Our university team enters a yearly contest in which a machine mines simulated lunar soil. We need a lunar excavation rover with digging buckets, driven by radio, that digs the soil, carries it and tips it on to a berm.

1. Quantity: one rover a year. Bought parts and materials should stay under $8,000.
2. Contest limits: at the start of a run it fits a box 1,500 long, 750 wide and 750 mm high, and weighs at most 80 kg. It may reach out of the box once running.
3. Payload: 25 kg of simulant a trip, at about 1.5 kg per litre, dug within two minutes.
4. Digging: at least 80 mm below level ground. In transit the digging gear stays at least 60 mm clear of it.
5. Driving: at least 0.35 m/s. It must turn on the spot with a full load.
6. Emptying: everything leaves over the rear, even if soil-on-metal friction reaches 0.9. Emptying and returning takes at most 60 s.
7. Energy: a 24 V battery on board, enough for half an hour at an average of 450 W. We change it by hand, without tools.
8. Environment: fine, abrasive dust that gets into everything.
9. Safety and control:
   - a red stop button with a 40 mm head, within reach from outside, cuts every drive;
   - the rover stops if the radio link is lost;
   - an energy meter can be read from outside;
   - the driver sees ahead and behind.
10. Maker: a small prototype shop for sheet metal and machined parts. It has no welder, and we will not pay for moulds or casting patterns. Students assemble and service the rover with hand tools.

The designer's answer:

**Loads at the contest's limits**

I size for an 80 kg rover with 25 kg of soil: 105 kg, or 1,030 N. On a crest two wheels may carry it all, 515 N each. The payload fills 25 / 1.5 = 16.7 litres.

**Getting soil out with little weight to push**

1. *Many small scoops.* A 500 mm loader bucket at 80 mm depth cuts a face of 40,000 mm² and carries its load ahead of the front wheels. A 0.23 litre scoop, 230 mm wide, spreads its cut over some 300 mm of path, about 3 mm thick. Seven scoops therefore run on two chains and fill a hopper above the rear axles.
2. *Loop speed.* The head turns at 175 rpm with 18 teeth of 9.525 mm pitch, so the chain runs at 0.5 m/s. Scoops 238 mm apart then deliver 2.1 × 0.23 = 0.48 l/s when full.
3. *A large tail sprocket.* At the head the lip feels about 3 g and throws soil into the hopper. Equal sprockets would throw it out below as well. With 38 teeth the tail turns at 83 rpm, and its lips feel about 1 g.
4. *Loop torque.* The motor gives 15 N m, 30 at peak. That is 30 / 0.0274 = 1,090 N over two chains.
5. *Swing.* Two 1,500 N screw actuators work on a lever of at least 153 mm: over 455 N m. The ladder's estimated 14 kg, even if it all hung at the tail, 0.41 m out, needs 56 N m. Their screws lock themselves. A 30 mm square tube joins both ladder sides, so they swing as one on acetal bushes.

**Eight wheels from two motors**

6. *Skid steering.* A 200 × 80 mm wheel that steers sweeps 215 mm. Two of them leave 320 mm of the 750 for frame and electronics. Fixed wheels leave 570 mm and need no steering actuators.
7. *One motor a side.* Eight hub motors need eight controllers, and the cost aim speaks against them. One 30 N m gearmotor drives four wheels through four chains. Turning loaded at a friction of 0.6 takes 0.6 × 1,030 × 0.264 = 163 N m. Over the 650 mm track that is 251 N, or 25 N m a side.
8. *Closed chain cases.* Two 5 mm plates, 40 mm apart, carry sealed bearing units for 12 mm axles. The crest load bends an axle with 515 N × 54.5 mm = 28 N m at its outer bearing. A sideways slide there, at a friction of 0.6, adds 31 N m. The wheel's keyseat still sees 51 N m, or 386 MPa, against a yield strength of at least 750 for quenched and tempered 42CrMo4. Fatigue at the keyseat's notch isn't shown and has to be worked out before release. The outer bearing takes about 1.5 kN, against a static rating of some 2.4 kN for its ball set; the zinc housing's limit has to be asked of its supplier. If one motor chain carried a side's whole 60 N m peak, it would pull 2.2 kN; it breaks at 8.9 kN.
9. *Wheels.* They are solid PETG prints with ten grousers, clamped on hexagonal hubs. No mould is needed. Their strength on a crest is still to be tested, once the rim's bending between two spokes is worked out.

**Emptying sticky soil**

10. *Tip far instead of adding a gate.* A gate needs a latch and a seal in the dust. The hopper is narrower than the gap between the rails, so it can turn 135° about a rear hinge. Its rear wall then slopes at 45°, which empties soil up to a friction of 1.
11. *Capacity.* Mean depth 81 × length 479 × width 452 mm gives 17.5 litres level.
12. *Tip drive.* The payload, lying level, needs 25 × 9.81 × 0.181 = 44 N m to lift, and the empty hopper about 5. A heaped hopper of 46 kg is estimated at 97. A self-locking 35 N m worm motor with a 28:9 chain gives 105 after losses. At peak the chain pulls 155 / 0.0567 = 2.7 kN. A strut between the brackets takes that, so they do not creep along the rail. An open tip chain could draw a hand in, and someone will forget the main switch, so a guard of 1.5 mm sheet encloses the chain and both sprockets. It has a flat back and a folded cover, and ends 20 mm above the wheels. Gaps of up to 11 mm stay beside the strut, and under the rail a long slot 13 mm high, which the side window leaves 8.5 mm to reach, so the main switch still has to go off before anyone handles the rover, as the open scoop chains demand in any case.
13. *Balance.* Tipping puts the soil at most 0.28 m behind the rear axle: 7 kg m, against 52 × 0.396 = 21 from the rover, if its centre lies near mid-length.

**A frame without welds**

14. Slotted 20 mm profile is sawn, tapped in its bores and screwed together. Two 20 × 40 rails, 1,270 mm long, carry towers and hopper. Slots let students move brackets and tension chains.

**Power, dust and stopping**

15. A 25.2 V, 15 Ah battery holds 378 Wh; the run needs 225. It slides out behind a door with four thumb screws.
16. Six motor controllers sit in a gasketed box, screwed through to the belly plate, which takes their heat. The stop button lies in series with the contactor's coil. The controllers stop when their bus falls silent.
17. Motors plug into keyed sockets on the box. The cables of front camera, lamp and loop motor are clipped to frame and ladder. The loop motor's has slack at the ladder's pivot.

**Bought parts**

Motors, actuators, chains, sprockets, bearings, couplings, battery, electrical modules and fasteners.

**Making one rover**

- *Sawn 6063 profile, channel and tube:* frame and ladder bars, chain covers, torque tube. Holes and threads are made in jigs.
- *Laser-cut 6061:* axle plates, gussets, tower tops, motor plates, belly plate, chain strut. Pockets and the gussets' square seats are milled.
- *Laser-cut 5052:* hopper, tower cheeks, rear panel, electronics tray and lid, battery door, slot covers, chain guard and its back, rear camera's bracket. Bends need reliefs at their ends.
- *Laser-cut and bent 304:* scoop hangers.
- *Milled 6061:* bearing brackets, hopper arms, clevises, stops, and the pivot shaft's flats. The acetal bushes are milled too.
- *Sawn 6061 flat bar:* tension blocks.
- *Turned:* 42CrMo4 shafts and axles, with milled keyseats; 6061 hubs, caps, rest wheels, spacers and rings.
- *Printed PETG:* wheels with the axis upright, scoops with the mouth up, battery cradle.
- *Others:* laser-cut acrylic windows and foam seals; an FR4 interface board.
- Edges that hands meet are tumbled or chamfered.

**Assembly and service**

1. Join inner axle plates and floor members; add motors, axles and chains; close the cases and stand the windows in them.
2. Fit belly plate and electronics while the top is open.
3. Add rails, cross members, rear panel, rear camera and battery.
4. Add towers and actuators. Build the ladder on a bench, lower it in and pin it.
5. Fit stop button and lamp, wire what enters by a gland and close the box. Then fit tip drive, motor plugs, hopper, chain guard and wheels.
6. For service, each chain cover drops after three screws, and the tip chain's guard comes off after four.

**Check against the brief**

- *Cost:* not costed; the parts list has to be priced against the $8,000 first. Two drive motors, profile and prints serve it.
- *Start box:* met with the ladder raised, at about 1,380 × 740 × 710 mm for 1,500 × 750 × 750. At mid-swing a scoop passing over the head reaches just over 750 mm, so the ladder must start raised.
- *Mass:* first estimated at 52 kg; the pieces add up to over 60 kg. Both are under 80; to be weighed.
- *Payload:* met by volume, 17.5 litres level for 16.7. How evenly the thrown soil fills the hopper is to be tested.
- *Two minutes:* to be tested. Full scoops need 35 s.
- *Depth and clearance:* met, 99 mm for 80 and 75 mm for 60. The swing uses 98 of the actuators' 100 mm and leaves only 0.1 mm at the raised end, so their mounts need care: each millimetre lost there costs 2.4 mm of clearance.
- *Speed:* met by rating, 0.42 m/s for 0.35; that leaves 16% for slip, to be tested. *Turning loaded:* to be tested on simulant.
- *Emptying:* 45° meets a friction of 0.9; 47 s both ways, for 60.
- *Energy:* capacity met; the 450 W average is to be tested. *Battery change:* met.
- *Dust:* ball bearings and rollers are sealed, but the ladder's pivot bushes and the scoop chains run open, and the tip chain's guard has gaps; to be tested. Motors and actuators have no sealing class yet, and need one before they are ordered.
- *Stop button, meter:* met: the 40 mm head outside the left rail opens the contactor of all six drives, and the meter faces out of the rear panel. *Cameras:* behind, met while driving. Ahead, the lens sits 205 mm right of the middle, and how much the raised ladder hides on its left has to be drawn out. From the rear panel the tipped hopper would hide the view behind, so the rear camera hangs under the left rail's rear end, 250 mm from the middle, where the hopper reaches 231. At a height of 210 mm it also looks out under the tipped rim, which is some 240 mm high there; its view past the falling soil is to be tested. *Stop on lost link:* not shown. A lost link doesn't silence the bus by itself, so the computer's software must; to be tested.
- *Maker:* met for the metalwork, and no piece made needs welds, moulds or castings; the prints and the circuit board need another maker.

Trade-offs I accept:
- The loop must run at full speed to throw soil into the hopper.
- The tipped lip ends 160 mm above ground and 65 mm behind the rear wheels, which limits the berm built in one place.

Hazards still in the model below, to be removed before I release it for making:
- The wheels have only electrical braking, which the stop button cuts too, so on a slope the rover could roll away: holding it there is missed. Each drive motor needs a spring-applied brake that closes when the contactor opens. On the steepest slope that a friction of 0.6 holds, 31°, the loaded rover pulls 1,030 × 0.515 = 530 N. On wheels of 100 mm radius that is 27 N m a side, or 0.27 N m at the motor, ahead of its 100:1 gearbox. Where the brake fits has to be worked out: the motors' rear ends lie 74 mm apart, and a motor needs 67 of them to slide in. It also adds mass and cost.
- A finger fits through the gaps in the tip chain's guard. Strips have to close them beside the strut and under the rail.

design.py (build123d, millimetres) builds the pieces and their assembly, and ends with product, the parts list, where each made piece names the folder of its shop programs. Its other words: bodies: what moves as one, the first standing still; joins: how the copies of a body hold; joints: a tree, each at 0 in the pose drawn; loops: pins that close a linkage; couples: gears, screws, belts and cables; rolls: how it runs on the floor; cables: drawn only; order: each copy with the way it comes from, and how far; show: about six seconds of the product at work; along: threaded on before the wire is fixed; digs: goes into the ground; carries: the load of its use; yearly: how many are made in a year; spec: the ratings, loads, sizes and flows of such a product; drives: what moves each axis; tools: tool points with their payload. Part 1 of 4:

FILE: design.py
"""Eight-wheel lunar excavation rover: skid steering, a swinging bucket ladder at the front (-x) and a tipping hopper at the rear."""
import contextlib
import functools
import itertools
import math

from build123d import *


def polar(length, angle, start=(0, 0)):
    return (start[0] + length * math.cos(math.radians(angle)), start[1] + length * math.sin(math.radians(angle)))


def bearing_to(a, b):
    return math.degrees(math.atan2(b[1] - a[1], b[0] - a[0]))


def pitch_radius(pitch, teeth):
    return pitch / 2 / math.sin(math.pi / teeth)


# ---- Standards
CELL, SLOT, LIP, SLOT_ROOM, SLOT_DEPTH, CORE = 20, 6.2, 1.8, 11, 6.1, 4.2  # 20 series slotted profile, slot 6
END_THREAD = 15
EDGE_BREAK = 0.3  # cut edges that a hand meets are chamfered so far, or tumbled; they are drawn square
CLEAR = {3: 3.4, 4: 4.5, 5: 5.5, 8: 9}  # ISO 273 medium
KEYS = {12: (4, 2.5, 1.8), 15: (5, 3, 2.3), 17: (5, 3, 2.3), 20: (6, 3.5, 2.8)}  # DIN 6885 by shaft: width, depth in the shaft, depth in the hub
KEY_L, LONG_KEY_L, TIP_KEY_L, LONG_TIP_KEY_L = 20, 28, 25, 32
LIGHT = {"pitch": 9.525, "roller": 6.35, "pin": 3.28, "inside": 5.72, "outside": 10.7, "plate": 8.26, "tooth": 5.3}  # ISO 606 06B-1
HEAVY = {"pitch": 12.7, "roller": 8.51, "inside": 7.75, "outside": 14.5, "plate": 11.8, "tooth": 7.2}  # ISO 606 08B-1
TEETH = 18
SPROCKET_R = pitch_radius(LIGHT["pitch"], TEETH)
SPROCKET_HUB, SPROCKET_L, DOUBLE_L, ROW_GAP = 30, 22, 34, 18  # ordered with the hubs turned down and the large webs drilled out
SHAFT_D, TIP_SHAFT_D, JOURNAL_D, JACKSHAFT_D, HOPPER_SHAFT_D = 12, 15, 17, 18, 20
UNIT_BOLTS, UNIT_FLANGE, UNIT_H, UNIT_BOSS, RING_D, RING_L, RING_SCREW = 48, 5.5, 11, 36, 18, 17, 14.1  # KFL001
PILLOW_H, PILLOW_BOLTS, PILLOW_L, PILLOW_W, PILLOW_FOOT = 19, 56, 71, 16, 6  # KP001
BEARING_D, BEARING_W, BEARING_RING, BEARING_PRESS = 35, 10, 22.8, 0.02  # 6003-2RS, in an N7 seat
ROLLER_D, ROLLER_W, ROLLER_CHEEK = 16, 12, 12.5  # track roller NATR 5 PP
E_CLIPS = {2.3: (6, 1.94, 0.6), 4: (9, 3.34, 0.7)}  # DIN 6799 by groove: outside, mouth, thickness
PUSH_SCREW, PUSH_HEAD, PUSH_OUT, PUSH_THREAD = 25, 3.5, 11, 22  # ISO 4017 M5 as a jack: how far it stands out of its hole, and the hole's thread


def chain_runs(chain, wheels):
    """A chain runs anticlockwise round wheels (place, teeth); one without teeth is a track roller on its back.
    For each wheel: its place, the pins' radius, the degrees of a pitch, the angle at which the chain arrives, the degrees that it wraps, and the straight that follows."""
    places = [place for place, _ in wheels]
    radii = [pitch_radius(chain["pitch"], teeth) if teeth else -(ROLLER_D + chain["plate"]) / 2 for _, teeth in wheels]
    steps = [360 / teeth if teeth else math.degrees(chain["pitch"] / r) for (_, teeth), r in zip(wheels, radii)]
    spans = [(math.dist(a, b), bearing_to(a, b), r - next_r) for a, b, r, next_r in zip(places, places[1:] + places[:1], radii, radii[1:] + radii[:1])]
    leaves = [way - math.degrees(math.acos(drop / span)) for span, way, drop in spans]
    return [(places[k], radii[k], steps[k], leaves[k - 1], (leaves[k] - leaves[k - 1]) % math.copysign(360, radii[k]), math.sqrt(span ** 2 - drop ** 2)) for k, (span, _, drop) in enumerate(spans)]


def taut(chain, links, wheels_at, slack, tight):
    """The wheels at that setting, between slack and tight, at which so many links just reach round them."""
    while tight - slack > 1e-6:
        setting = (slack + tight) / 2
        needed = sum(wrap / step + straight / chain["pitch"] for _, _, step, _, wrap, straight in chain_runs(chain, wheels_at(setting)))
        slack, tight = (setting, tight) if needed < links else (slack, setting)
    return wheels_at(tight)


# ---- Frame
RAIL_L, RAIL_Y, RAIL_Z = 1270, 250, 255
RAIL_IN, RAIL_OUT, RAIL_LOW, RAIL_TOP = RAIL_Y - 10, RAIL_Y + 10, RAIL_Z - 20, RAIL_Z + 20
RAIL_SLOTS = (RAIL_Z - 10, RAIL_Z + 10)
POST_X, POST_Y, KEEL_Z = 460, RAIL_IN, 50
MIDDLE_X = 35  # middle cross member
FLOOR_XS, FLOOR_Z = (-210, 75, POST_X), 80  # floor members
PLATE_T, PLATE_TOP, PLATE_LAP = 5, 155, 4  # chain case
CASE_IN, CASE_OUT = POST_Y - CELL, POST_Y + CELL
CASE_L, FLOOR_Y = 2 * (POST_X - CELL), CASE_IN - PLATE_T
BEAM_Z, BEAM_XS = PLATE_TOP - 10, (-330, -90, 90, 330)
COVER_L, COVER_H, COVER_WALL, COVER_XS = CASE_L - 1, 15, 1.5, (-285, 0, 285)  # the cover's screws lie between the wheels
POST_BOLTS = ((-10, 140), (10, 110), (0, FLOOR_Z))  # outward from the post's middle, height
WINDOW_T, WINDOW_LAP = 5, 4
REST_POST_Y, REST_POST_L, BUFFER_D, BUFFER_H = 206, 122, 20, 12

# ---- Wheels and their drive
AXLE_Z, AXLE_PITCH, AXLE_LINKS, MOTOR_LINKS = 100, 264, 74, 46
AXLE_XS = tuple((k - 1.5) * AXLE_PITCH for k in range(4))
WHEEL_D, RIM_D, RIM_T, WHEEL_W, WHEEL_Y = 200, 184, 5.5, 80, 285
GROUSERS, GROUSER_T, SPOKES, SPOKE_T, SPOKE_W, BOSS_D, BOSS_L = 10, 5, 5, 6, 72, 40, 60
ROOT_R = 4  # at the roots of spokes and grousers
TEETH_ON = (-11, -3, 3, 11)  # each sprocket is turned back by so many teeth, so that each wheel stands on a grouser
WHEEL_TURNS = [90 + (x / LIGHT["pitch"] - teeth) * 360 / TEETH for x, teeth in zip(AXLE_XS, TEETH_ON)]
HUB_AF, HUB_SEAT, HUB_RELIEF, WASHER_T = 24, 30, 17, 3
CAP_D, CAP_L = 32, 13
AXLE_IN, AXLE_SHOULDER, AXLE_END, AXLE_THREAD = FLOOR_Y - RING_L, WHEEL_Y + BOSS_L, 370, 8
HUB_KEY_Y = WHEEL_Y + HUB_SEAT / 2
DRIVE = {"gear_d": 62, "gear_l": 72, "can_d": 63, "can_l": 90, "cap_l": 16, "circle": 48, "pilot": 32, "shaft_l": 67, "key_at": 25, "key_l": LONG_KEY_L}
PILOT_H, MOTOR_THREAD = 4, 10
MOTOR_ROLLER_X, ROLLER_TRAVEL, ROLLER_SPACER_D, SLOT_COVER, SLOT_COVER_T = 52, 20, 10, (48, 14), 1.5  # a roller in upright slots lifts each chain's lower run
ROLLER_SPACERS = {"Short": CELL - (ROW_GAP + ROLLER_W) / 2, "Long": CELL + (ROW_GAP - ROLLER_W) / 2}


def wheel_loop(links, span, roller):
    """About the sprocket that drives it."""
    return taut(LIGHT, links, lambda z: [((0, 0), TEETH), ((roller, z), 0), ((span, 0), TEETH)], -SPROCKET_R - ROLLER_D / 2, 0)


MOTOR_LOOP, AXLE_LOOP = wheel_loop(MOTOR_LINKS, AXLE_PITCH / 2, MOTOR_ROLLER_X), wheel_loop(AXLE_LINKS, AXLE_PITCH, AXLE_PITCH / 2)
WHEEL_CHAINS = (("Axle chain", AXLE_LOOP, AXLE_XS[1], -1, 1), ("Motor chain", MOTOR_LOOP, 0, -1, -1), ("Motor chain", MOTOR_LOOP, 0, 1, 1), ("Axle chain", AXLE_LOOP, AXLE_XS[2], 1, -1))  # from x, toward, row
ROLLER_SPOTS = [(x + toward * loop[1][0][0], AXLE_Z + loop[1][0][1]) for _, loop, x, toward, _ in WHEEL_CHAINS]
POCKET_H, POCKET_DEPTH, POCKET_R, POCKET_LAND = 60, 3, 8, 8  # the axle plates are lightened between rollers and bearings
POCKETS = [sorted((x + way * POCKET_LAND, axle - way * (UNIT_BOLTS / 2 + POCKET_LAND)))
           for x, _ in ROLLER_SPOTS for axle in AXLE_XS for way in (-1, 1) if 0 < way * (axle - x) <= AXLE_PITCH / 2]  # from x, to x
INNER_POCKETS = [(start, end) for start, end in POCKETS if end < FLOOR_XS[0] or start > FLOOR_XS[1]]  # the inner plate stays whole from the motor to the floor members beside it

# ---- Towers
PIVOT = (-250, 392)  # the ladder's swing axis
PIVOT_D, PIVOT_FLAT, PIVOT_L = 20, 16, 2 * RAIL_IN
CHEEK_T, CHEEK_FRONT, CHEEK_FOOT, CHEEK_TAB, CHEEK_TAB_H = 3, -345, -150, 25, 20
TOP_T, TOP_FRONT, TOP_REAR, TOP_IN, TOP_OUT = 5, -358, -222, 174, 246
TOWER_TOP = PIVOT[1] - PIVOT_FLAT / 2 - TOP_T
TOWER_Y = RAIL_IN - CHEEK_T - 1.5 * CELL
TOWER_BORES = (TOWER_Y - CELL, TOWER_Y + CELL)
CHEEK_TO_RAIL = [(x, z) for x in (-325, -295, -190, -162) for z in RAIL_SLOTS]
CHEEK_TO_UPRIGHT = [(PIVOT[0], z) for z in (288, 326, 364)]
LEDGE_X, LEDGE_L, LEDGE_W = -300, 70, 24  # the cheek's top flange takes the pivot's thrust from the tower top
LEDGE_BOLTS = [(LEDGE_X + 25 * k, 16) for k in (-1, 0, 1)]  # x, and in from the cheek's outer face
FRONT_CAMERA = (205, 335)  # y, z
LAMP_X, LAMP_D, LAMP_H = -385, 26, 27

# ---- Ladder, as it stands; places are (x, z)
HEAD, LEAN, RUN_ANGLE, BOOM_ANGLE = (-133, 658), 73, 51, 32
LADDER_Y, CHAIN_Y = 155, 98
LADDER_IN, LADDER_OUT = LADDER_Y - 10, LADDER_Y + 10
POST_ABOVE, POST_BELOW = 46, 354  # from the head shaft
LINKS, SCOOPS, IDLER_LINKS, TOP_SCOOP = 175, 7, 18, 68
TAIL_TEETH = 38  # the tail turns at 83 rpm, so slowly that the soil stays in the scoops
BOOM_NOSE, BOOM_REACH = 44, 398  # from the tail shaft
SWING = (-18, 17)  # the scoops clear the ground by 75 mm at 17 and dig 100 mm deep at -18, where booms and bearings are still above it


def on_post(along, out=0):
    """A place on the ladder's post: up from the head shaft, and forward of its middle."""
    return polar(out - CELL - PILLOW_H, LEAN + 90, polar(along, LEAN, HEAD))


IDLER_SPAN = IDLER_LINKS * LIGHT["pitch"]
IDLER_AT = -math.sqrt(IDLER_SPAN ** 2 - (PILLOW_H + 10) ** 2)
IDLER = on_post(IDLER_AT, 10)
LOOP = taut(LIGHT, LINKS, lambda run: [(HEAD, TEETH), (polar(SPROCKET_R - pitch_radius(LIGHT["pitch"], TAIL_TEETH), RUN_ANGLE + 90, polar(-run, RUN_ANGLE, HEAD)), TAIL_TEETH), (IDLER, TEETH)], 600, 800)
TAIL = LOOP[1][0]


def on_boom(along, out=0):
    """A place on the boom: up from the tail shaft, which hangs under it, and above its middle."""
    return polar(out + CELL + PILLOW_H, BOOM_ANGLE + 90, polar(along, BOOM_ANGLE, TAIL))


POST_HOLES = ((-275, 10), (-275, -10), (-338, -10))
BOOM_HOLES = ((382, -10), (328, 10), (328, -10))
GUSSET_T, GUSSET_EDGE = 4, 10
TUBE, TUBE_WALL, TUBE_END = 30, 2, LADDER_OUT + GUSSET_T  # a square tube through all four gussets makes both sides swing as one
TUBE_SEAT, TUBE_RELIEF = TUBE + 0.3, 5  # the gussets' milled squares take the largest stock tube, and are relieved for its corners
BUSH, BUSH_L, BUSH_BORE, BUSH_FLANGE, BUSH_FLANGE_T, BUSH_LEAD = TUBE - 2 * TUBE_WALL - 0.2, 22, PIVOT_D + 0.2, 36, 4.5, 0.8  # the flanges run between the tower tops
POST_TIE_AT, BOOM_TIE_AT = -126, 120
TENSION_T, TENSION_AT, TENSION_L, TENSION_HOLES = 10, PILLOW_L / 2 + PUSH_OUT, 54, (32, 47)  # the screw takes up 10 mm, which is 20 mm of chain
SCOOP_W, SCOOP_END, SCOOP_BACK, SCOOP_LIP = 230, 3, 5, 1
SCOOP_LINKS, SCOOP_STAND = 5, 15  # a scoop hangs on two pins of each chain, so many links apart; its back clears the chain's bow between them
SCOOP_SECTION = ((48, SCOOP_STAND), (-30, SCOOP_STAND), (-30, 41), (-16, 62), (3, 71), (24, 73))  # ahead of the middle of its pins, out from them
SCOOP_CUP, SCOOP_WELL = 11, 10.2  # how far the pocket's wall is hollowed behind the lip, and the rear bolts' wells
HANGER_T, HANGER_Y, HANGER_W, HANGER_EDGE, HANGER_ENDS, HANGER_HOLE = 2, CHAIN_Y - 6.5, 16.5, 5, (-30, 36), 3.4
SCOOP_BOLTS, SCOOP_BOLT_Y = (-22, 30), 81
LEAD_PIN = SCOOP_LINKS * LIGHT["pitch"] / 2
PIN_CREEP = 2 * (LEAD_PIN - SPROCKET_R * math.sin(math.pi * SCOOP_LINKS / TEETH))  # the two pins draw together by this round the head sprocket
PIN_GROOVE, PIN_GROOVE_AT, PIN_REACH = 2.3, CHAIN_Y - HANGER_Y + HANGER_T + 0.5, 11.5  # the chain's extended pins, from its middle
HEAD_MOTOR = {"gear_d": 56, "gear_l": 58, "can_d": 57, "can_l": 64, "cap_l": 10, "circle": 44, "pilot": 26, "shaft_l": 28, "key_at": 17, "key_l": KEY_L}
SPACER_D, SPACER_L, MOTOR_PLATE_T, HEAD_COUPLING = 12, 45, 5, (25, 42)
SPACERS = [(along, out) for along in (-25, 25) for out in (-10, 10)]
HEAD_MOTOR_Y = LADDER_OUT + SPACER_L + MOTOR_PLATE_T
HEAD_SHAFT_END = HEAD_MOTOR_Y - HEAD_MOTOR["shaft_l"] - 1
HEAD_KEY_Y, SPROCKET_KEY_Y = HEAD_SHAFT_END - 12, CHAIN_Y - LIGHT["tooth"] / 2 + SPROCKET_L / 2
IDLE_SHAFT_END, TAIL_SHAFT_END = LADDER_IN - 1, LADDER_Y + 5
CLEVIS_BASE, CLEVIS_W, CLEVIS_EAR, CLEVIS_PIN, CLEVIS_H, CLEVIS_BOLTS = 6, 60, GUSSET_T, 20, 28, 44
ANCHOR, LEVER = (MIDDLE_X - 10 - CLEVIS_PIN, RAIL_Z), 164
EYE = polar(LEVER, 270 + sum(SWING) / 2, PIVOT)
PIN_D, RETRACTED, STROKE, ROD_D = 6, 205, 100, 18  # actuator

# ---- Hopper and its drive
HINGE, TIP_ANGLE, PAYLOAD = (POST_X, 292), 135, 25  # tipped, the rear wall falls at 45 degrees
HOPPER_FRONT, HOPPER_REAR, HOPPER_RIM, HOPPER_Y, HOPPER_T, BEND_R = -15, 468, 450, 226, 2, 2
RAMP_ANGLE, RAMP_LOW, REAR_TOP, REAR_LIP = 12.4, 314, 457, 14
NOSE_Z, NOSE_X, FOOT_X, FOOT_Z, HEEL = 406, 67, 308, 303, 15
PAN_Y, PAN_FLANGE, PAN_BOLT_UP, PAN_BOLT_XS, RAMP_FLANGE_XS = HOPPER_Y - 0.3, 28, 18, (19, 70, 389, 436), (-2, 443)
WALL_FLANGE_ZS, WALL_BOLT_ZS = (356, 442), (372, 428)


def ramp(x):
    """Height of the hopper floor's underside."""
    return RAMP_LOW + (HOPPER_REAR - x) * math.tan(math.radians(RAMP_ANGLE))


PAN_BOLTS = [polar(PAN_BOLT_UP, 90 - RAMP_ANGLE, (x, ramp(x))) for x in PAN_BOLT_XS] + [(HOPPER_REAR - PAN_BOLT_UP, z) for z in WALL_BOLT_ZS]
ARM_T, ARM_R, ARM_L = 20, 16, 240
ARM_SECTION = ((0, -ARM_R), (-ARM_L, -ARM_R), (-ARM_L, 2), (-150, 2), (-142, 32), (-44, 29), (-26, ARM_R), (0, ARM_R))  # from the hinge
ARM_BOLTS = ((-130, 21), (-92, 21), (-54, 20))
REST_AT, REST_D, REST_W, REST_NECK, REST_L = -103, 30, 12, 14, 27
REST_UP = RAIL_TOP + REST_D / 2 - HINGE[1]
BRACKET_W, BRACKET_T, BRACKET_ABOVE, BRACKET_BOLTS, BRACKET_R = 50, 12, 22, 34, 4
END_CAP_D, END_CAP_T, RING_SEAT = 36, 8, 22
HINGE_FLOAT, JOURNAL_PLAY = 1, 0.01  # end play on each side of the near hinge bearing, on a g6 journal
TIP_TEETH, TIP_HUBS, TIP_LINKS, TIP_CHAIN_Y, TIP_SPROCKET_L = (9, 28), (24, 36), 72, 285, 35  # they tip a heaped hopper, which takes 97 N m
TIP_SPARE = TIP_LINKS - sum(TIP_TEETH) / 2
TIP_SPAN = HEAVY["pitch"] / 4 * (TIP_SPARE + math.sqrt(TIP_SPARE ** 2 - 2 * ((TIP_TEETH[1] - TIP_TEETH[0]) / math.pi) ** 2))
JACK = (HINGE[0] - TIP_SPAN, HINGE[1])
BRACKET_OUT = RAIL_OUT + BRACKET_T
STRUT_L, STRUT_T, STRUT_EDGE, STRUT_BOLTS = TIP_SPAN - BRACKET_W - PUSH_OUT, 10, 8, 180
GUARD_T, GUARD_X, GUARD_Y, GUARD_Z, GUARD_FOOT, GUARD_RELIEF = 1.5, (90, 530), 332, (222, 362), 26, 4  # the guard's inner faces clear the tip chain by 7 mm, and its floor the wheels by 20
GUARD_SPOTS = [(x, z) for x in (GUARD_X[0] - 15, GUARD_X[1] + 15) for z in RAIL_SLOTS]
TIP_SPROCKET_Y = TIP_CHAIN_Y - HEAVY["tooth"] / 2
TIP_SHAFT_END, TIP_KEY_Y = TIP_SPROCKET_Y + TIP_SPROCKET_L, TIP_SPROCKET_Y + TIP_SPROCKET_L / 2
LANDING_ANGLE, LANDING, LANDING_BOLT = TIP_ANGLE + 3, (40, 64), (POST_X + 18, RAIL_SLOTS[0])  # past the switch, the rear wall lands flat on two stops, so far up from the hinge
WORM_D, WORM_W, WORM_UP, WORM_CAN_D, WORM_CAN_L, WORM_BELL, WORM_OUT, WORM_BOLT_R, WORM_SHAFT_L, WORM_PILOT = 76, 46, 29, 56, 81, 9, 29, 28, 82, 32
WORM_Y = RAIL_OUT + MOTOR_PLATE_T
WORM_BOLTS = [polar(WORM_BOLT_R, angle) for angle in (0, 90, 180)]
WORM_FEET = ((-44, RAIL_SLOTS[0]), (58, RAIL_SLOTS[0]), (58, RAIL_SLOTS[1]))
COUPLING_Y, COUPLING_D, COUPLING_L = WORM_Y - WORM_SHAFT_L, 32, 64
SWITCH_T, SWITCH_W, SWITCH_HEAD, SWITCH_TAIL, DOWN_SWITCH_GAP, UP_SWITCH_X = 12, 18, 20, 8, 3, 520  # one senses the pan's floor; the side sheet slides over the other at 2 mm
DOWN_SWITCH_Z = ramp(MIDDLE_X + (CELL + SWITCH_T) / 2) - DOWN_SWITCH_GAP - SWITCH_HEAD

# ---- Electrics
STOP, STOP_BOX, STOP_BASE, STOP_H, STOP_WALL, STOP_FIX = (-41, RAIL_SLOTS[1]), 68, 20, 53, 2.5, (54, 40)
BELLY_T, BELLY_Y, BELLY_BOLT_Y = 3, 190, 179
BELLY_WINDOW, BELLY_WINDOW_AT = (130, 66), (370, -135)  # saves weight, and lets spilt soil out beside the battery
BELLY_Z = FLOOR_Z + 10 + BELLY_T
PANEL_T, PANEL_X, PANEL_Y, PANEL_LOW, PANEL_BOLT_YS = 2, POST_X + 10, FLOOR_Y - 0.5, FLOOR_Z - 8, (-185, 185)
METER, METER_BEZEL, METER_BODY, METER_BOLTS = (-180, 183), (64, 46), (48, 38), 58
REAR_CAMERA, CAMERA_BOLTS, LENS_D = (-RAIL_Y, 210), 28, 14
CAMERA_X, CAMERA_FEET, CAMERA_W = 628, (575, 595), 28  # the rear camera's bracket; the lens ends flush with the rail
ISOLATOR, ISOLATOR_FACE, ISOLATOR_T, ISOLATOR_D, ISOLATOR_L, ISOLATOR_BOLTS = (68, 170), 52, 8, 40, 34, 40  # the main switch
BATTERY_Y, BATTERY_FRONT, BATTERY = -29, 303, (165, 84, 96)
DOOR, DOOR_Z, DOOR_T, DOOR_BOLTS = (114, 144), 158, 3, (101, 116)
PLUG_ROOM, PAD_T = 33, 6  # over the battery, for the fingers that unplug it; the door squeezes the pad to 4
SOCKET_AT, GRIP, GRIP_BAR = (BATTERY[0] - 30, 20), (44, 28), 6  # the battery's socket, and the handle beside it
CRADLE_L, CRADLE_WALL, CRADLE_FOOT, CRADLE_BOLT_XS = 100, 3, 14, (20, 80)
BOX_X, BOX, BOX_T, BOX_FLANGE, LID_T = 190, (190, 340, 70), 1.5, 14, 1.5
GASKET_T, LID_GAP, LID_SPACER_D = 3, 2, 6  # spacers stop the lid with the foam squeezed by a third
BOX_FLOOR, BOX_RIM, BOX_FRONT, BOX_REAR = BELLY_Z + BOX_T, BELLY_Z + BOX[2], BOX_X - BOX[0] / 2, BOX_X + BOX[0] / 2
LID_BOLTS = [(s * (BOX[0] / 2 + 7.5), 82 * k) for s in (-1, 1) for k in range(-2, 3)] + [(0, s * (BOX[1] / 2 + 7.5)) for s in (-1, 1)]
CONTROLLER_YS = {"tip": -135, "left drive": -90, "left lift": -45, "right lift": 45, "right drive": 90, "loop": 135}
CONTROLLER_X, GLAND_Z, LOOM_Z, LOOM_Y = 162, 113, 142, 118
MODULES = {"Motor controller": (56, 30, 24), "Computer": (88, 60, 26), "Fuse block": (84, 48, 28), "Converter": (50, 28, 18),
           "Contactor": (54, 40, 48), "Main fuse": (56, 24, 22), "Shunt": (60, 24, 28)}  # length, width, height
EAR, EAR_T = 5, 3
BOARD, BOARD_AT, BOARD_HOLES, STANDOFF_H = (100, 70, 1.6), (240, -114), (92, 62), 6
INSIDE_BOX = [("Motor controller", CONTROLLER_X, y, 0) for y in CONTROLLER_YS.values()] + [("Converter", CONTROLLER_X, 0, 0), ("Computer", 246, 14, 90), ("Fuse block", 232, 114, 90)]
FEED_Y, RETURN_Y = 110, 148
ON_BELLY = [("Contactor", 385, FEED_Y, 0), ("Main fuse", 375, ISOLATOR[0], 0), ("Shunt", 385, RETURN_Y, 0)]
RADIO, RADIO_X, RADIO_BOLTS = (80, 18, 56), 330, 94  # behind the far window
BOARD_SPOTS = [(BOARD_AT[0] + a * BOARD_HOLES[1] / 2, BOARD_AT[1] + b * BOARD_HOLES[0] / 2) for a in (-1, 1) for b in (-1, 1)]
CRADLE_SPOTS = [(BATTERY_FRONT - CRADLE_WALL + x, BATTERY_Y + s * (BATTERY[1] / 2 + CRADLE_WALL + 8)) for x in CRADLE_BOLT_XS for s in (-1, 1)]
PLUG_ROW, PLUG_FIRST, PLUG_PITCH, SUPPLY_PINS = 29, -38, 11.5, 3.96  # the supply's plug is a JST VH
PLUGS = {name: (PLUG_FIRST + k * PLUG_PITCH, PLUG_ROW) for k, name in enumerate(("supply", "converter", "coil", "lamp", "stop", "down switch", "up switch"))}
PLUGS |= {"meter": (-26, 17), "serial": (-6, -29), "limits": (20, -29)}
SEAL_OFF = 3.9  # the holes of a loom gland's seal
MOTOR_CABLE, LIGHT_MOTOR_CABLE, POWER_CABLE, BRANCH_CABLE, SIGNAL_CABLE, LINK_CABLE = 10, 7, 8, 3.5, 3.5, 2
CLIP_T, CLIP_W, CLIP_REACH = 1, 10, {SIGNAL_CABLE: 9, MOTOR_CABLE: 12}
CONNECTORS = {"Large": (25, MOTOR_CABLE), "Small": (16, LIGHT_MOTOR_CABLE)}  # thread and cable of the motors' sockets
CONNECTOR_OF = {name: "Small" if name == "tip" or "lift" in name else "Large" for name in CONTROLLER_YS}
ELBOW_OUT, ELBOW_UP, BARREL_L = 33, 36, 14
LOOM_SEALS = {"Front loom gland": (SIGNAL_CABLE,) * 4, "Left loom gland": (LINK_CABLE, LINK_CABLE, SIGNAL_CABLE, SIGNAL_CABLE), "Right loom gland": (SIGNAL_CABLE,) * 2}
BEAM_CLIPS, POST_CLIP, RAIL_CLIP = {-1: (-300, -150), 1: (-240, -120)}, -222, -45


def ear_spots(name, x, y, turn):
    return [polar(s * (MODULES[name][0] / 2 + EAR), turn, (x, y)) for s in (-1, 1)]


# ================================================================ Features that several pieces share
FROM_BASE = (Align.CENTER, Align.CENTER, Align.MIN)


def punch(spots, d):
    """Round holes in the sketch at hand."""
    with Locations(*spots):
        Circle(d / 2, mode=Mode.SUBTRACT)


def drill(spots, d, along, length):
    """Holes in the part at hand, each with its middle at a spot."""
    with Locations(*[Plane(spot, z_dir=along) for spot in spots]):
        Cylinder(d / 2, length, mode=Mode.SUBTRACT)


def turned(*points):
    """Half the section (radius, z) of a round piece."""
    with BuildSketch(Plane.XZ) as half:
        Polygon(*points, align=None)
    return half.sketch


def outline(points, radius):
    """A polygon with round corners."""
    with BuildSketch() as shape:
        Polygon(*points, align=None)
        fillet(shape.vertices(), radius)
    return shape.sketch


def bent_section(points, t, radius):
    """The section of bent sheet: one face runs through the points, the metal lies to their left."""
    line = [Vector(p) for p in points]
    ways = [(b - a).normalized() for a, b in zip(line, line[1:])]
    lefts = [Vector(-w.Y, w.X) for w in (ways[0], *ways, ways[-1])]
    other = [p + (a + b) * (t / (1 + a.dot(b))) for p, a, b in zip(line, lefts, lefts[1:])]
    with BuildSketch() as section:
        Polygon(*line, *other[::-1], align=None)
        for k, (a, b) in enumerate(zip(ways, ways[1:]), 1):
            outer, inner = (line[k], other[k]) if a.cross(b).Z > 0 else (other[k], line[k])
            fillet(section.vertices().sort_by_distance(outer)[0], radius + t)
            fillet(section.vertices().sort_by_distance(inner)[0], radius)
    return section.sketch


def cut_keyseat(shaft, z, length):
    """DIN 6885 A keyseat in the shaft at hand, facing +x."""
    width, depth, _ = KEYS[shaft]
    with BuildSketch(Plane((shaft / 2 - depth, 0, z), x_dir=(0, 0, 1), z_dir=(1, 0, 0))) as seat:
        SlotOverall(length, width)
    extrude(seat.sketch, amount=depth + 1, mode=Mode.SUBTRACT)


def cut_keyed_bore(shaft, length):
    """A bore along z with its DIN 6885 keyway toward +x."""
    width, _, depth = KEYS[shaft]
    Cylinder(shaft / 2, 2 * length, mode=Mode.SUBTRACT)
    Box(shaft / 2 + depth, width, 2 * length, align=(Align.MIN, Align.CENTER, Align.CENTER), mode=Mode.SUBTRACT)


def grid(count):
    return [(k - (count - 1) / 2) * CELL for k in range(count)]


@functools.cache
def profile_section(wide, high):
    """20 series slotted profile of wide x high cells."""
    groove = [(SLOT / 2 + 0.6, 0), (SLOT / 2, 0.6), (SLOT / 2, LIP), (SLOT_ROOM / 2, LIP), (SLOT_ROOM / 2, 3.5), (2.9, SLOT_DEPTH)]
    hollow = [(2.7, -8.2), (2.7, -6.3), (6.1, -2.9), (6.1, 2.9), (2.7, 6.3), (2.7, 8.2)]
    with BuildSketch() as section:
        RectangleRounded(wide * CELL, high * CELL, 1.2)
        mouths = [Location((u, s * high * CELL / 2), 90 + 90 * s) for u in grid(wide) for s in (-1, 1)]
        mouths += [Location((s * wide * CELL / 2, v), 90 * s) for v in grid(high) for s in (-1, 1)]
        with Locations(*mouths):
            Polygon(*groove, *[(-u, v) for u, v in groove[::-1]], align=None, mode=Mode.SUBTRACT)
        punch([(u, v) for u in grid(wide) for v in grid(high)], CORE)
        between = [Location((u, v), 0) for u in grid(wide - 1) for v in grid(high)] + [Location((u, v), 90) for u in grid(wide) for v in grid(high - 1)]
        if between:
            with Locations(*between):
                Polygon(*hollow, *[(-u, v) for u, v in hollow[::-1]], align=None, mode=Mode.SUBTRACT)
        if wide == high == 2:
            Rectangle(12.2, 12.2, mode=Mode.SUBTRACT)
    return section.sketch


def length_of_profile(cells, ends, along_y=(), along_z=(), tapped_ends=()):
    """Profile along x. along_y: (x, z) and along_z: (x, y) of M5 clearance holes; tapped_ends: (x, y, z) of the bores' mouths."""
    with BuildPart() as bar:
        extrude(Plane.YZ.offset(ends[0]) * profile_section(*cells), amount=ends[1] - ends[0], dir=(1, 0, 0))
        if along_y:
            drill([(x, 0, z) for x, z in along_y], CLEAR[5], (0, 1, 0), cells[0] * CELL)
        if along_z:
            drill([(x, y, 0) for x, y in along_z], CLEAR[5], (0, 0, 1), cells[1] * CELL)
        if tapped_ends:
            drill(tapped_ends, 5, (1, 0, 0), 2 * END_THREAD)
    return bar.part


# ================================================================ Frame
CROSS_THREADS = [(s * RAIL_IN, 0, z) for s in (-1, 1) for z in grid(2)]
RAIL = dict(cells=(1, 2), ends=(-RAIL_L / 2, RAIL_L / 2), along_y=[(x, z) for x in (MIDDLE_X, POST_X) for z in grid(2)], along_z=[(e * POST_X + x, 0) for e in (-1, 1) for x in grid(2)])
CORNER_POST = dict(cells=(2, 2), ends=(KEEL_Z, RAIL_LOW), along_y=[(z, out) for out, z in POST_BOLTS], tapped_ends=[(RAIL_LOW, y, z) for y in grid(2) for z in grid(2)])
AXLE_BEAM = dict(cells=(2, 1), ends=(-CASE_L / 2, CASE_L / 2), along_y=[(x, 0) for x in BEAM_XS])
FLOOR_MEMBER = dict(cells=(1, 1), ends=(-FLOOR_Y, FLOOR_Y), tapped_ends=[(-FLOOR_Y, 0, 0), (FLOOR_Y, 0, 0)])
REAR_MEMBER = dict(cells=(1, 2), ends=(-RAIL_IN, RAIL_IN), tapped_ends=CROSS_THREADS)
MIDDLE_MEMBER = dict(REAR_MEMBER, along_z=[(s * REST_POST_Y + x, 0) for s in (-1, 1) for x in grid(2)])
REST_POST = dict(cells=(2, 1), ends=(0, REST_POST_L), tapped_ends=[(x, y, 0) for x in (0, REST_POST_L) for y in grid(2)])
TOWER_UPRIGHT = dict(cells=(3, 1), ends=(RAIL_LOW, TOWER_TOP), tapped_ends=[(TOWER_TOP, y, 0) for y in (-CELL, CELL)])
LADDER_POST = dict(cells=(1, 2), ends=(-POST_BELOW, POST_ABOVE), along_y=POST_HOLES, along_z=[(s * PILLOW_BOLTS / 2, 0) for s in (-1, 1)])
LADDER_BOOM = dict(cells=(1, 2), ends=(-BOOM_NOSE, BOOM_REACH), along_y=BOOM_HOLES)
LADDER_TIE = dict(cells=(1, 1), ends=(-LADDER_OUT, LADDER_OUT), along_z=[(-LADDER_Y, 0), (LADDER_Y, 0)])


def make_rail():
    return length_of_profile(**RAIL)


def make_corner_post():
    return length_of_profile(**CORNER_POST)


def make_axle_beam():
    return length_of_profile(**AXLE_BEAM)


def make_floor_member():
    return length_of_profile(**FLOOR_MEMBER)


def make_rear_cross_member():
    return length_of_profile(**REAR_MEMBER)


def make_middle_cross_member():
    return length_of_profile(**MIDDLE_MEMBER)


def make_rest_post():
    return length_of_profile(**REST_POST)


def make_tower_upright():
    return length_of_profile(**TOWER_UPRIGHT)


def make_ladder_post():
    return length_of_profile(**LADDER_POST)


def make_ladder_boom():
    return length_of_profile(**LADDER_BOOM)


def make_ladder_tie():
    return length_of_profile(**LADDER_TIE)


def make_chain_cover():
    """A channel that closes the case from below. It drops out by its own three screws, and lays chains and set screws open."""
    with BuildPart() as channel:
        with BuildSketch(Plane.YZ):
            Rectangle(2 * CELL, COVER_H, align=(Align.CENTER, Align.MIN))
            with Locations((0, COVER_WALL)):
                Rectangle(2 * CELL - 2 * COVER_WALL, COVER_H, align=(Align.CENTER, Align.MIN), mode=Mode.SUBTRACT)
        extrude(amount=COVER_L / 2, both=True)
        drill([(x, 0, COVER_H / 2) for x in COVER_XS], CLEAR[5], (0, 1, 0), 2 * CELL)
    return channel.part


COVER_BOLTS = [(x, KEEL_Z + COVER_H / 2) for x in COVER_XS]
CASE_BOLTS = [(x, BEAM_Z) for x in BEAM_XS]
CASE_BOLTS += [(e * (POST_X + out), z) for e in (-1, 1) for out, z in POST_BOLTS if (e * POST_X, z) != (POST_X, FLOOR_Z)]
DRIVE_BOLTS = [polar(DRIVE["circle"] / 2, 45 + 90 * k, (0, AXLE_Z)) for k in range(4)]


def scallop(screw_xs, z, behind):
    """Cuts an edge of the plate at hand back between its screws, until it only just laps the bar behind it."""
    for start, end in itertools.pairwise((-POST_X, *screw_xs, POST_X)):
        with Locations(((start + end) / 2, z)):
            RectangleRounded(end - start - 2 * CELL, 2 * (behind - PLATE_LAP), 6, mode=Mode.SUBTRACT)


def axle_plate_blank(bearing_xs):
    with BuildSketch() as blank:
        with Locations((0, (KEEL_Z + PLATE_TOP) / 2)):
            RectangleRounded(2 * (POST_X + CELL), PLATE_TOP - KEEL_Z, 3)
        scallop(COVER_XS, KEEL_Z, COVER_H)  # here the fingers take hold of the chain cover
        punch([(x, AXLE_Z) for x in bearing_xs], SHAFT_D + 2)
        punch([(x + e * UNIT_BOLTS / 2, AXLE_Z) for x in bearing_xs for e in (-1, 1)], 5)
        with Locations(*[(x, round(z) - 1 + ROLLER_TRAVEL / 2) for x, z in ROLLER_SPOTS]):
            SlotCenterToCenter(ROLLER_TRAVEL, CLEAR[5], rotation=90, mode=Mode.SUBTRACT)
    return blank.sketch


def pocket_outlines(pockets):
    with BuildSketch(Plane.XY.offset(PLATE_T), mode=Mode.PRIVATE) as outlines:
        for start, end in pockets:
            with Locations(((start + end) / 2, AXLE_Z)):
                RectangleRounded(end - start, POCKET_H, POCKET_R)
    return outlines.sketch


def make_inner_axle_plate(pocketed=True):
    with BuildPart() as plate:
        with BuildSketch():
            add(axle_plate_blank(AXLE_XS))
            punch([(0, AXLE_Z)], DRIVE["pilot"] + 0.2)
            punch(DRIVE_BOLTS + [(x, FLOOR_Z) for x in FLOOR_XS], CLEAR[5])
            punch(CASE_BOLTS + COVER_BOLTS, 5)
            scallop(BEAM_XS, PLATE_TOP, CELL)
        extrude(amount=PLATE_T)
        if pocketed:
            extrude(pocket_outlines(INNER_POCKETS), amount=-POCKET_DEPTH, mode=Mode.SUBTRACT)
    return plate.part


def make_outer_axle_plate(pocketed=True):
    """It carries the outer bearings of the axles and of the motor's shaft."""
    with BuildPart() as plate:
        with BuildSketch():
            add(axle_plate_blank((*AXLE_XS, 0)))
            punch(CASE_BOLTS + COVER_BOLTS + [(POST_X, FLOOR_Z)], CLEAR[5])
        extrude(amount=PLATE_T)
        if pocketed:
            extrude(pocket_outlines(POCKETS), amount=-POCKET_DEPTH, mode=Mode.SUBTRACT)
    return plate.part


def make_slot_cover():
    """Goes with the roller's bolt, and keeps the dust out of its slot."""
    with BuildPart() as cover:
        with BuildSketch():
            RectangleRounded(*SLOT_COVER, 3)
            punch([(0, 0)], CLEAR[5])
        extrude(amount=SLOT_COVER_T)
    return cover.part


def roller_spacer(length):
    with BuildPart() as spacer:
        Cylinder(ROLLER_SPACER_D / 2, length, align=FROM_BASE)
        Hole(CLEAR[5] / 2)
    return spacer.part


def make_short_roller_spacer():
    return roller_spacer(ROLLER_SPACERS["Short"])


def make_long_roller_spacer():
    return roller_spacer(ROLLER_SPACERS["Long"])


def make_side_window():
    """Stands on the floor of the beam's slot, and floats in those of the posts and the rail, with room to grow."""
    with BuildPart() as window:
        with BuildSketch():
            with Locations((0, PLATE_TOP - SLOT_DEPTH + 0.1)):
                Rectangle(CASE_L - 2, RAIL_LOW - PLATE_TOP + SLOT_DEPTH + WINDOW_LAP, align=(Align.CENTER, Align.MIN))
            with Locations((0, (PLATE_TOP + RAIL_LOW) / 2)):
                Rectangle(CASE_L + 2 * WINDOW_LAP, RAIL_LOW - PLATE_TOP - 2)
        extrude(amount=WINDOW_T)
    return window.part


# ================================================================ Wheels
def make_wheel():
    inside = RIM_D / 2 - RIM_T
    with BuildPart() as wheel:
        with BuildSketch() as plan:
            Circle(RIM_D / 2)
            Circle(inside, mode=Mode.SUBTRACT)
            Circle(BOSS_D / 2)
            with PolarLocations(0, SPOKES):
                Rectangle(RIM_D / 2 - 1, SPOKE_T, align=(Align.MIN, Align.CENTER))
            with PolarLocations((WHEEL_D + RIM_D) / 4 - 1, GROUSERS):
                RectangleRounded((WHEEL_D - RIM_D) / 2 + 2, GROUSER_T, 1.5)
            fillet([v for v in plan.vertices() if math.hypot(v.X, v.Y) < RIM_D / 2 + 1], ROOT_R)
        extrude(amount=WHEEL_W)
        revolve(turned((0, BOSS_L), (BOSS_D / 2, BOSS_L), (inside, SPOKE_W), (inside, WHEEL_W), (0, WHEEL_W)), Axis.Z, mode=Mode.SUBTRACT)  # the spokes widen toward the rim
        with BuildSketch():
            RegularPolygon(HUB_AF / 2 + 0.1, 6, major_radius=False)
        extrude(amount=WHEEL_W, mode=Mode.SUBTRACT)
    return wheel.part


def make_wheel_hub():
    with BuildPart() as hub:
        with BuildSketch():
            RegularPolygon(HUB_AF / 2, 6, major_radius=False)
        extrude(amount=BOSS_L)
        cut_keyed_bore(SHAFT_D, BOSS_L)
        revolve(turned((0, 0), (SHAFT_D / 2 + 0.5, 0), (0, SHAFT_D / 2 + 0.5)), Axis.Z, mode=Mode.SUBTRACT)
        drill([(0, 0, BOSS_L)], HUB_RELIEF, (0, 0, 1), 2 * (BOSS_L - HUB_SEAT))
    return hub.part


CAP_SECTION = ((CAP_D / 2, 0), (CAP_D / 2, CAP_L - 4), (CAP_D / 2 - 4, CAP_L))


def make_hub_cap():
    with BuildPart() as cap:
        revolve(turned((CLEAR[8] / 2, 0), *CAP_SECTION, (CLEAR[8] / 2, CAP_L)), Axis.Z)
    return cap.part


AXLE_RELIEF = (6.2, 3)  # DIN 76 thread relief: diameter, width


def make_axle():
    """Along z, which counts from the rover's middle."""
    r, thread, relief = SHAFT_D / 2, AXLE_THREAD / 2, AXLE_RELIEF[0] / 2
    with BuildPart() as axle:
        revolve(turned((0, AXLE_IN), (r - 0.5, AXLE_IN), (r, AXLE_IN + 0.5), (r, AXLE_SHOULDER - 0.5), (r - 0.5, AXLE_SHOULDER), (relief, AXLE_SHOULDER), (relief, AXLE_SHOULDER + AXLE_RELIEF[1]),
                       (thread, AXLE_SHOULDER + AXLE_RELIEF[1]), (thread, AXLE_END - 1), (thread - 1, AXLE_END), (0, AXLE_END)), Axis.Z)
        for z in (POST_Y, HUB_KEY_Y):
            cut_keyseat(SHAFT_D, z, LONG_KEY_L)
    return axle.part


# ================================================================ Towers and ladder
def make_left_tower_cheek():
    """Its outer face lies on y = 0; x and z are the rover's."""
    rear, width = PIVOT[0] + 10, 3 * CELL + CHEEK_T
    with BuildPart() as cheek:
        corner = bent_section([(CHEEK_FRONT, width), (CHEEK_FRONT, 0), (rear, 0)], CHEEK_T, CHEEK_T)
        extrude(Plane.XY.offset(RAIL_LOW) * corner, amount=TOWER_TOP - RAIL_LOW, dir=(0, 0, 1))
        with BuildSketch(Plane.XZ):
            Polygon((rear, RAIL_LOW), (CHEEK_FOOT, RAIL_LOW), (CHEEK_FOOT, RAIL_TOP + CHEEK_TAB_H), (CHEEK_FOOT - CHEEK_TAB, RAIL_TOP + CHEEK_TAB_H), (CHEEK_FOOT - CHEEK_TAB, RAIL_TOP), (rear, RAIL_TOP), align=None)
        extrude(amount=CHEEK_T, dir=(0, 1, 0))
        with Locations((LEDGE_X, 0, TOWER_TOP)):
            Box(LEDGE_L + 2 * CHEEK_T, 2 * CHEEK_T, 5 * CHEEK_T, mode=Mode.SUBTRACT)  # bend reliefs
        ledge = bent_section([(LEDGE_W, TOWER_TOP), (0, TOWER_TOP), (0, TOWER_TOP - 3 * CHEEK_T)], CHEEK_T, CHEEK_T)
        extrude(Plane.YZ.offset(LEDGE_X) * ledge, amount=LEDGE_L / 2, both=True)
        drill([(x, y, TOWER_TOP) for x, y in LEDGE_BOLTS], CLEAR[5], (0, 0, 1), 2 * CHEEK_T)
        drill([(x, 0, z) for x, z in CHEEK_TO_RAIL + CHEEK_TO_UPRIGHT], CLEAR[5], (0, 1, 0), 2 * CHEEK_T)
    return cheek.part


def make_right_tower_cheek():
    y, z = FRONT_CAMERA[0] - RAIL_IN, FRONT_CAMERA[1]
    with BuildPart() as cheek:
        add(mirror(make_left_tower_cheek(), Plane.XZ, mode=Mode.PRIVATE))
        drill([(CHEEK_FRONT, y, z)], LENS_D + 1, (1, 0, 0), 2 * CHEEK_T)
        drill([(CHEEK_FRONT, y, z + s * CAMERA_BOLTS / 2) for s in (-1, 1)], CLEAR[3], (1, 0, 0), 2 * CHEEK_T)
    return cheek.part


def make_tower_top():
    with BuildPart() as plate:
        with BuildSketch():
            with Locations(((TOP_FRONT + TOP_REAR) / 2, (TOP_IN + TOP_OUT) / 2)):
                RectangleRounded(TOP_REAR - TOP_FRONT, TOP_OUT - TOP_IN, 3)
            punch([(PIVOT[0], y) for y in TOWER_BORES] + [(x, RAIL_IN - y) for x, y in LEDGE_BOLTS], CLEAR[5])
        extrude(amount=TOP_T)
    return plate.part


def make_pivot_shaft():
    """Along x, with two flats at each end."""
    start = TOP_IN - 1
    with BuildPart() as shaft:
        Cylinder(PIVOT_D / 2, PIVOT_L, rotation=(0, 90, 0))
        chamfer(shaft.edges().filter_by(GeomType.CIRCLE), 0.5)
        with Locations(*[(e * (start + PIVOT_L / 2) / 2, 0, s * (PIVOT_FLAT + PIVOT_D) / 2) for e in (-1, 1) for s in (-1, 1)]):
            Box(PIVOT_L / 2 - start, PIVOT_D, PIVOT_D, mode=Mode.SUBTRACT)
        drill([(e * y, 0, 0) for e in (-1, 1) for y in TOWER_BORES], CLEAR[5], (0, 0, 1), PIVOT_D)
    return shaft.part


GUSSET_BOLTS = [on_post(*hole) for hole in POST_HOLES] + [on_boom(*hole) for hole in BOOM_HOLES]


def square_corners(side):
    """Anticlockwise round the pivot, in line with the ladder's post."""
    return [polar(side / math.sqrt(2), LEAN + 45 + 90 * k, PIVOT) for k in range(4)]


def make_ladder_gusset(square=TUBE_SEAT):
    """Its holes lie at the rover's x and z. The blank has a smaller square."""
    corners = (polar(15, 225, EYE), polar(15, 315, EYE), on_post(-POST_BELOW + 2, -CELL), on_post(-260, -CELL), on_post(-260, CELL), polar(35, LEAN + 45, PIVOT), on_boom(316, CELL), on_boom(316, -CELL))
    with BuildPart() as gusset:
        with BuildSketch():
            add(outline(corners, GUSSET_EDGE - 2))
            punch(GUSSET_BOLTS, CLEAR[5])
            with Locations(PIVOT):
                Rectangle(square, square, rotation=LEAN, mode=Mode.SUBTRACT)
            punch(square_corners(TUBE_SEAT), TUBE_RELIEF)
            punch([EYE], PIN_D + 0.1)
        extrude(amount=GUSSET_T)
    return gusset.part


def make_torque_tube():
    with BuildPart() as tube:
        with BuildSketch():
            Rectangle(TUBE, TUBE)
            Rectangle(TUBE - 2 * TUBE_WALL, TUBE - 2 * TUBE_WALL, mode=Mode.SUBTRACT)
        extrude(amount=TUBE_END, both=True)
    return tube.part


def make_pivot_bush():
    """Its square slides into the tube and turns with it; nothing presses on its bore. The flange seats on z = 0."""
    with BuildPart() as bush:
        for side, amount in ((BUSH_FLANGE, -BUSH_FLANGE_T), (BUSH, BUSH_L)):
            with BuildSketch():
                RectangleRounded(side, side, 2)
            extrude(amount=amount)
        Hole(BUSH_BORE / 2)
        chamfer(bush.edges().group_by(Axis.Z)[-1], BUSH_LEAD)
    return bush.part


def keyed_shaft(d, ends, keys, steps=(), tapped=False):
    """Along z, which counts from the rover's middle; d is the diameter of its ends. keys: (diameter, middle, length). steps: (diameter, from, to), each thicker than the last."""
    with BuildPart() as shaft:
        with Locations((0, 0, ends[0])):
            Cylinder(d / 2, ends[1] - ends[0], align=FROM_BASE)
        chamfer(shaft.edges().filter_by(GeomType.CIRCLE), 0.5)
        for thick, start, end in steps:
            with Locations((0, 0, start)):
                Cylinder(thick / 2, end - start, align=FROM_BASE)
        for seat in keys:
            cut_keyseat(*seat)
        if tapped:
            drill([(0, 0, z) for z in ends], 5, (0, 0, 1), 2 * END_THREAD)
    return shaft.part


LOOP_KEYS = [(SHAFT_D, s * SPROCKET_KEY_Y, KEY_L) for s in (-1, 1)]
HEAD_SHAFT = dict(d=SHAFT_D, ends=(-LADDER_OUT, HEAD_SHAFT_END), keys=LOOP_KEYS + [(SHAFT_D, HEAD_KEY_Y, KEY_L)])
IDLE_SHAFT = dict(d=SHAFT_D, ends=(-IDLE_SHAFT_END, IDLE_SHAFT_END), keys=LOOP_KEYS)
TAIL_SHAFT = dict(d=SHAFT_D, ends=(-TAIL_SHAFT_END, TAIL_SHAFT_END), keys=LOOP_KEYS)
# The bearings slide onto the hopper shaft's journals. The far one locates it: that journal ends 0.5 short, so that its cap clamps the bearing to the shoulder.
# The near cap seats on the shaft's end, and its bearing floats between cap and shoulder.
HOPPER_SHAFT = dict(d=JOURNAL_D - JOURNAL_PLAY, ends=(-BRACKET_OUT - HINGE_FLOAT, TIP_SHAFT_END - 0.5), steps=[(HOPPER_SHAFT_D, BEARING_W + HINGE_FLOAT - BRACKET_OUT, BRACKET_OUT - BEARING_W)], tapped=True,
                    keys=[(HOPPER_SHAFT_D, s * (HOPPER_Y - ARM_T / 2), TIP_KEY_L) for s in (-1, 1)] + [(JOURNAL_D, TIP_KEY_Y, LONG_TIP_KEY_L)])
# Coupling and sprocket stop on the jackshaft's shoulders; the gearbox locates it, and it floats in its bearing.
JACKSHAFT = dict(d=TIP_SHAFT_D, ends=(1 - COUPLING_Y, TIP_SHAFT_END), steps=[(JOURNAL_D, COUPLING_L / 2 - COUPLING_Y, TIP_SPROCKET_Y), (JACKSHAFT_D, COUPLING_L / 2 - COUPLING_Y, RAIL_OUT)],
                 keys=[(TIP_SHAFT_D, COUPLING_L / 4 - COUPLING_Y, TIP_KEY_L), (TIP_SHAFT_D, TIP_KEY_Y, TIP_KEY_L)])


def make_head_shaft():
    return keyed_shaft(**HEAD_SHAFT)


def make_idler_shaft():
    return keyed_shaft(**IDLE_SHAFT)


def make_tail_shaft():
    return keyed_shaft(**TAIL_SHAFT)


def make_hopper_shaft():
    return keyed_shaft(**HOPPER_SHAFT)


def make_jackshaft():
    return keyed_shaft(**JACKSHAFT)


SCOOP_SIDE = Plane((0, 0, 0), x_dir=(0, 0, 1), z_dir=(-1, 0, 0))

def make_scoop():
    """z is the way it travels, y points out from the chain's pins. The lip is a wedge, and runs outermost round the sprockets.
    The pocket's cupped wall keeps the soil round the tail, and at 175 rpm lets it go on top of the head sprocket, so that it flies back into the hopper."""
    (toe, back), *outside, (lip, top) = SCOOP_SECTION
    floor = back + SCOOP_BACK
    with BuildPart() as scoop:
        with BuildSketch(SCOOP_SIDE):
            Polygon((toe, back), (toe, floor), (lip, top), *outside[::-1], align=None)
        extrude(amount=SCOOP_W / 2, both=True)
        with BuildSketch(SCOOP_SIDE):
            with BuildLine():
                Polyline((lip, floor), (toe + 1, floor), (toe + 1, top - SCOOP_LIP), (lip, top - SCOOP_LIP))
                ThreePointArc((lip, top - SCOOP_LIP), (lip - SCOOP_CUP, (floor + top - SCOOP_LIP) / 2), (lip, floor))
            make_face()
        extrude(amount=SCOOP_W / 2 - SCOOP_END, both=True, mode=Mode.SUBTRACT)
        drill([(s * SCOOP_BOLT_Y, back, z) for s in (-1, 1) for z in SCOOP_BOLTS], CLEAR[4], (0, 1, 0), 2 * SCOOP_BACK)
        with BuildSketch(Plane.XZ.offset(-floor)):  # the rear bolts' wells, pointed so that they print without support
            with Locations(*[(s * SCOOP_BOLT_Y, SCOOP_BOLTS[0]) for s in (-1, 1)]):
                Circle(SCOOP_WELL / 2)
                Rectangle(SCOOP_WELL / 2, SCOOP_WELL / 2, rotation=45, align=(Align.MIN, Align.MIN))
        extrude(amount=-top, mode=Mode.SUBTRACT)
    return scoop.part


def make_right_scoop_hanger():
    """x is the way it travels and y points out from the pins. The leading pin pulls it by the hole; the trailing pin holds its angle by the slot."""
    with BuildPart() as hanger:
        section = bent_section([(-HANGER_EDGE, 0), (SCOOP_STAND, 0), (SCOOP_STAND, HANGER_W)], HANGER_T, BEND_R)
        extrude(Plane.YZ.offset(HANGER_ENDS[0]) * section, amount=HANGER_ENDS[1] - HANGER_ENDS[0], dir=(1, 0, 0))
        fillet(hanger.edges().filter_by(Axis.Z).group_by(Axis.Y)[0] + hanger.edges().filter_by(Axis.Y).group_by(Axis.Z)[-1], 3)
        with BuildSketch():
            with Locations((LEAD_PIN, 0)):
                Circle(HANGER_HOLE / 2)
            with Locations((PIN_CREEP / 2 - LEAD_PIN, 0)):
                SlotCenterToCenter(PIN_CREEP + 1.5, HANGER_HOLE)
        extrude(amount=HANGER_T, mode=Mode.SUBTRACT)
        drill([(x, SCOOP_STAND, HANGER_Y - SCOOP_BOLT_Y) for x in SCOOP_BOLTS], CLEAR[4], (0, 1, 0), 2 * HANGER_T)
    return hanger.part


def make_left_scoop_hanger():
    with BuildPart() as hanger:
        add(mirror(make_right_scoop_hanger(), Plane.XY, mode=Mode.PRIVATE))
    return hanger.part


HEAD_BOLTS = [polar(HEAD_MOTOR["circle"] / 2, 45 + 90 * k) for k in range(4)]


def make_head_motor_plate():
    """About the head shaft; x runs up the post."""
    behind = 2 * CELL + PILLOW_H
    with BuildPart() as plate:
        with BuildSketch():
            with Locations((0, (HEAD_MOTOR["gear_d"] / 2 - behind) / 2)):
                RectangleRounded(70, HEAD_MOTOR["gear_d"] / 2 + behind, 8)
            punch([(0, 0)], HEAD_MOTOR["pilot"] + 0.2)
            punch(HEAD_BOLTS + [(along, out - CELL - PILLOW_H) for along, out in SPACERS], CLEAR[5])
        extrude(amount=MOTOR_PLATE_T)
    return plate.part


def make_motor_spacer():
    with BuildPart() as spacer:
        Cylinder(SPACER_D / 2, SPACER_L, align=FROM_BASE)
        chamfer(spacer.edges().filter_by(GeomType.CIRCLE), 0.4)
        Hole(CLEAR[5] / 2)
    return spacer.part


def make_tension_block():
    """x runs up the boom; the push screw stands out of its lower end, with its head on the pillow block's foot."""
    with BuildPart() as block:
        Box(TENSION_L, CELL, TENSION_T, align=(Align.MIN, Align.CENTER, Align.CENTER))
        drill([(x, 0, 0) for x in TENSION_HOLES], CLEAR[5], (0, 0, 1), TENSION_T)
        drill([(0, 0, 0)], 5, (1, 0, 0), 2 * PUSH_THREAD)
    return block.part


CLEVIS_SPOTS = [(x, s * CLEVIS_BOLTS / 2) for x in grid(2) for s in (-1, 1)]


def make_actuator_clevis():
    with BuildPart() as clevis:
        Box(2 * CELL, CLEVIS_W, CLEVIS_BASE, align=FROM_BASE)
        with GridLocations(0, CELL + CLEVIS_EAR, 1, 2):
            Box(2 * CELL, CLEVIS_EAR, CLEVIS_H, align=FROM_BASE)
        drill([(x, y, 0) for x, y in CLEVIS_SPOTS], CLEAR[5], (0, 0, 1), 2 * CLEVIS_BASE)
        drill([(0, 0, CLEVIS_PIN)], PIN_D + 0.1, (0, 1, 0), CLEVIS_W)
    return clevis.part


# ================================================================ Hopper
def make_hopper_side():
    """Its outline lies at the rover's x and z. Its eased heel passes the cross member."""
    corners = ((HOPPER_FRONT, NOSE_Z), (NOSE_X, ramp(NOSE_X) - 2), (FOOT_X, ramp(FOOT_X) - 2), (FOOT_X, FOOT_Z), (HOPPER_REAR - HEEL, FOOT_Z), (HOPPER_REAR, FOOT_Z + HEEL), (HOPPER_REAR, HOPPER_RIM), (HOPPER_FRONT, HOPPER_RIM))
    with BuildPart() as side:
        with BuildSketch():
            add(outline(corners, 3))
            punch(PAN_BOLTS, CLEAR[4])
            punch([(HINGE[0] + x, HINGE[1] + z) for x, z in ARM_BOLTS], CLEAR[5])
        extrude(amount=HOPPER_T)
    return side.part


PAN_SECTION = [(HOPPER_FRONT, HOPPER_RIM), (HOPPER_FRONT, ramp(HOPPER_FRONT)), (HOPPER_REAR, RAMP_LOW), (HOPPER_REAR, REAR_TOP - HOPPER_T), (HOPPER_REAR + REAR_LIP, REAR_TOP - HOPPER_T)]


def corner_relief(before, corner, after, radius):
    """Takes in a bend to the left and 1 mm beyond it, square to both legs."""
    inward, onward = bearing_to(before, corner), bearing_to(corner, after)
    slope = math.tan(math.radians((onward - inward) % 360 / 2))
    start, end = polar(-radius * slope - 1, inward, corner), polar(radius * slope + 1, onward, corner)
    with BuildSketch() as relief:
        Polygon(polar(radius + 1 / slope, inward + 90, start), polar(1, inward - 90, start), polar(1, inward - 90, polar(1, onward - 90, corner)), polar(1, onward - 90, end), align=None)
    return relief.sketch
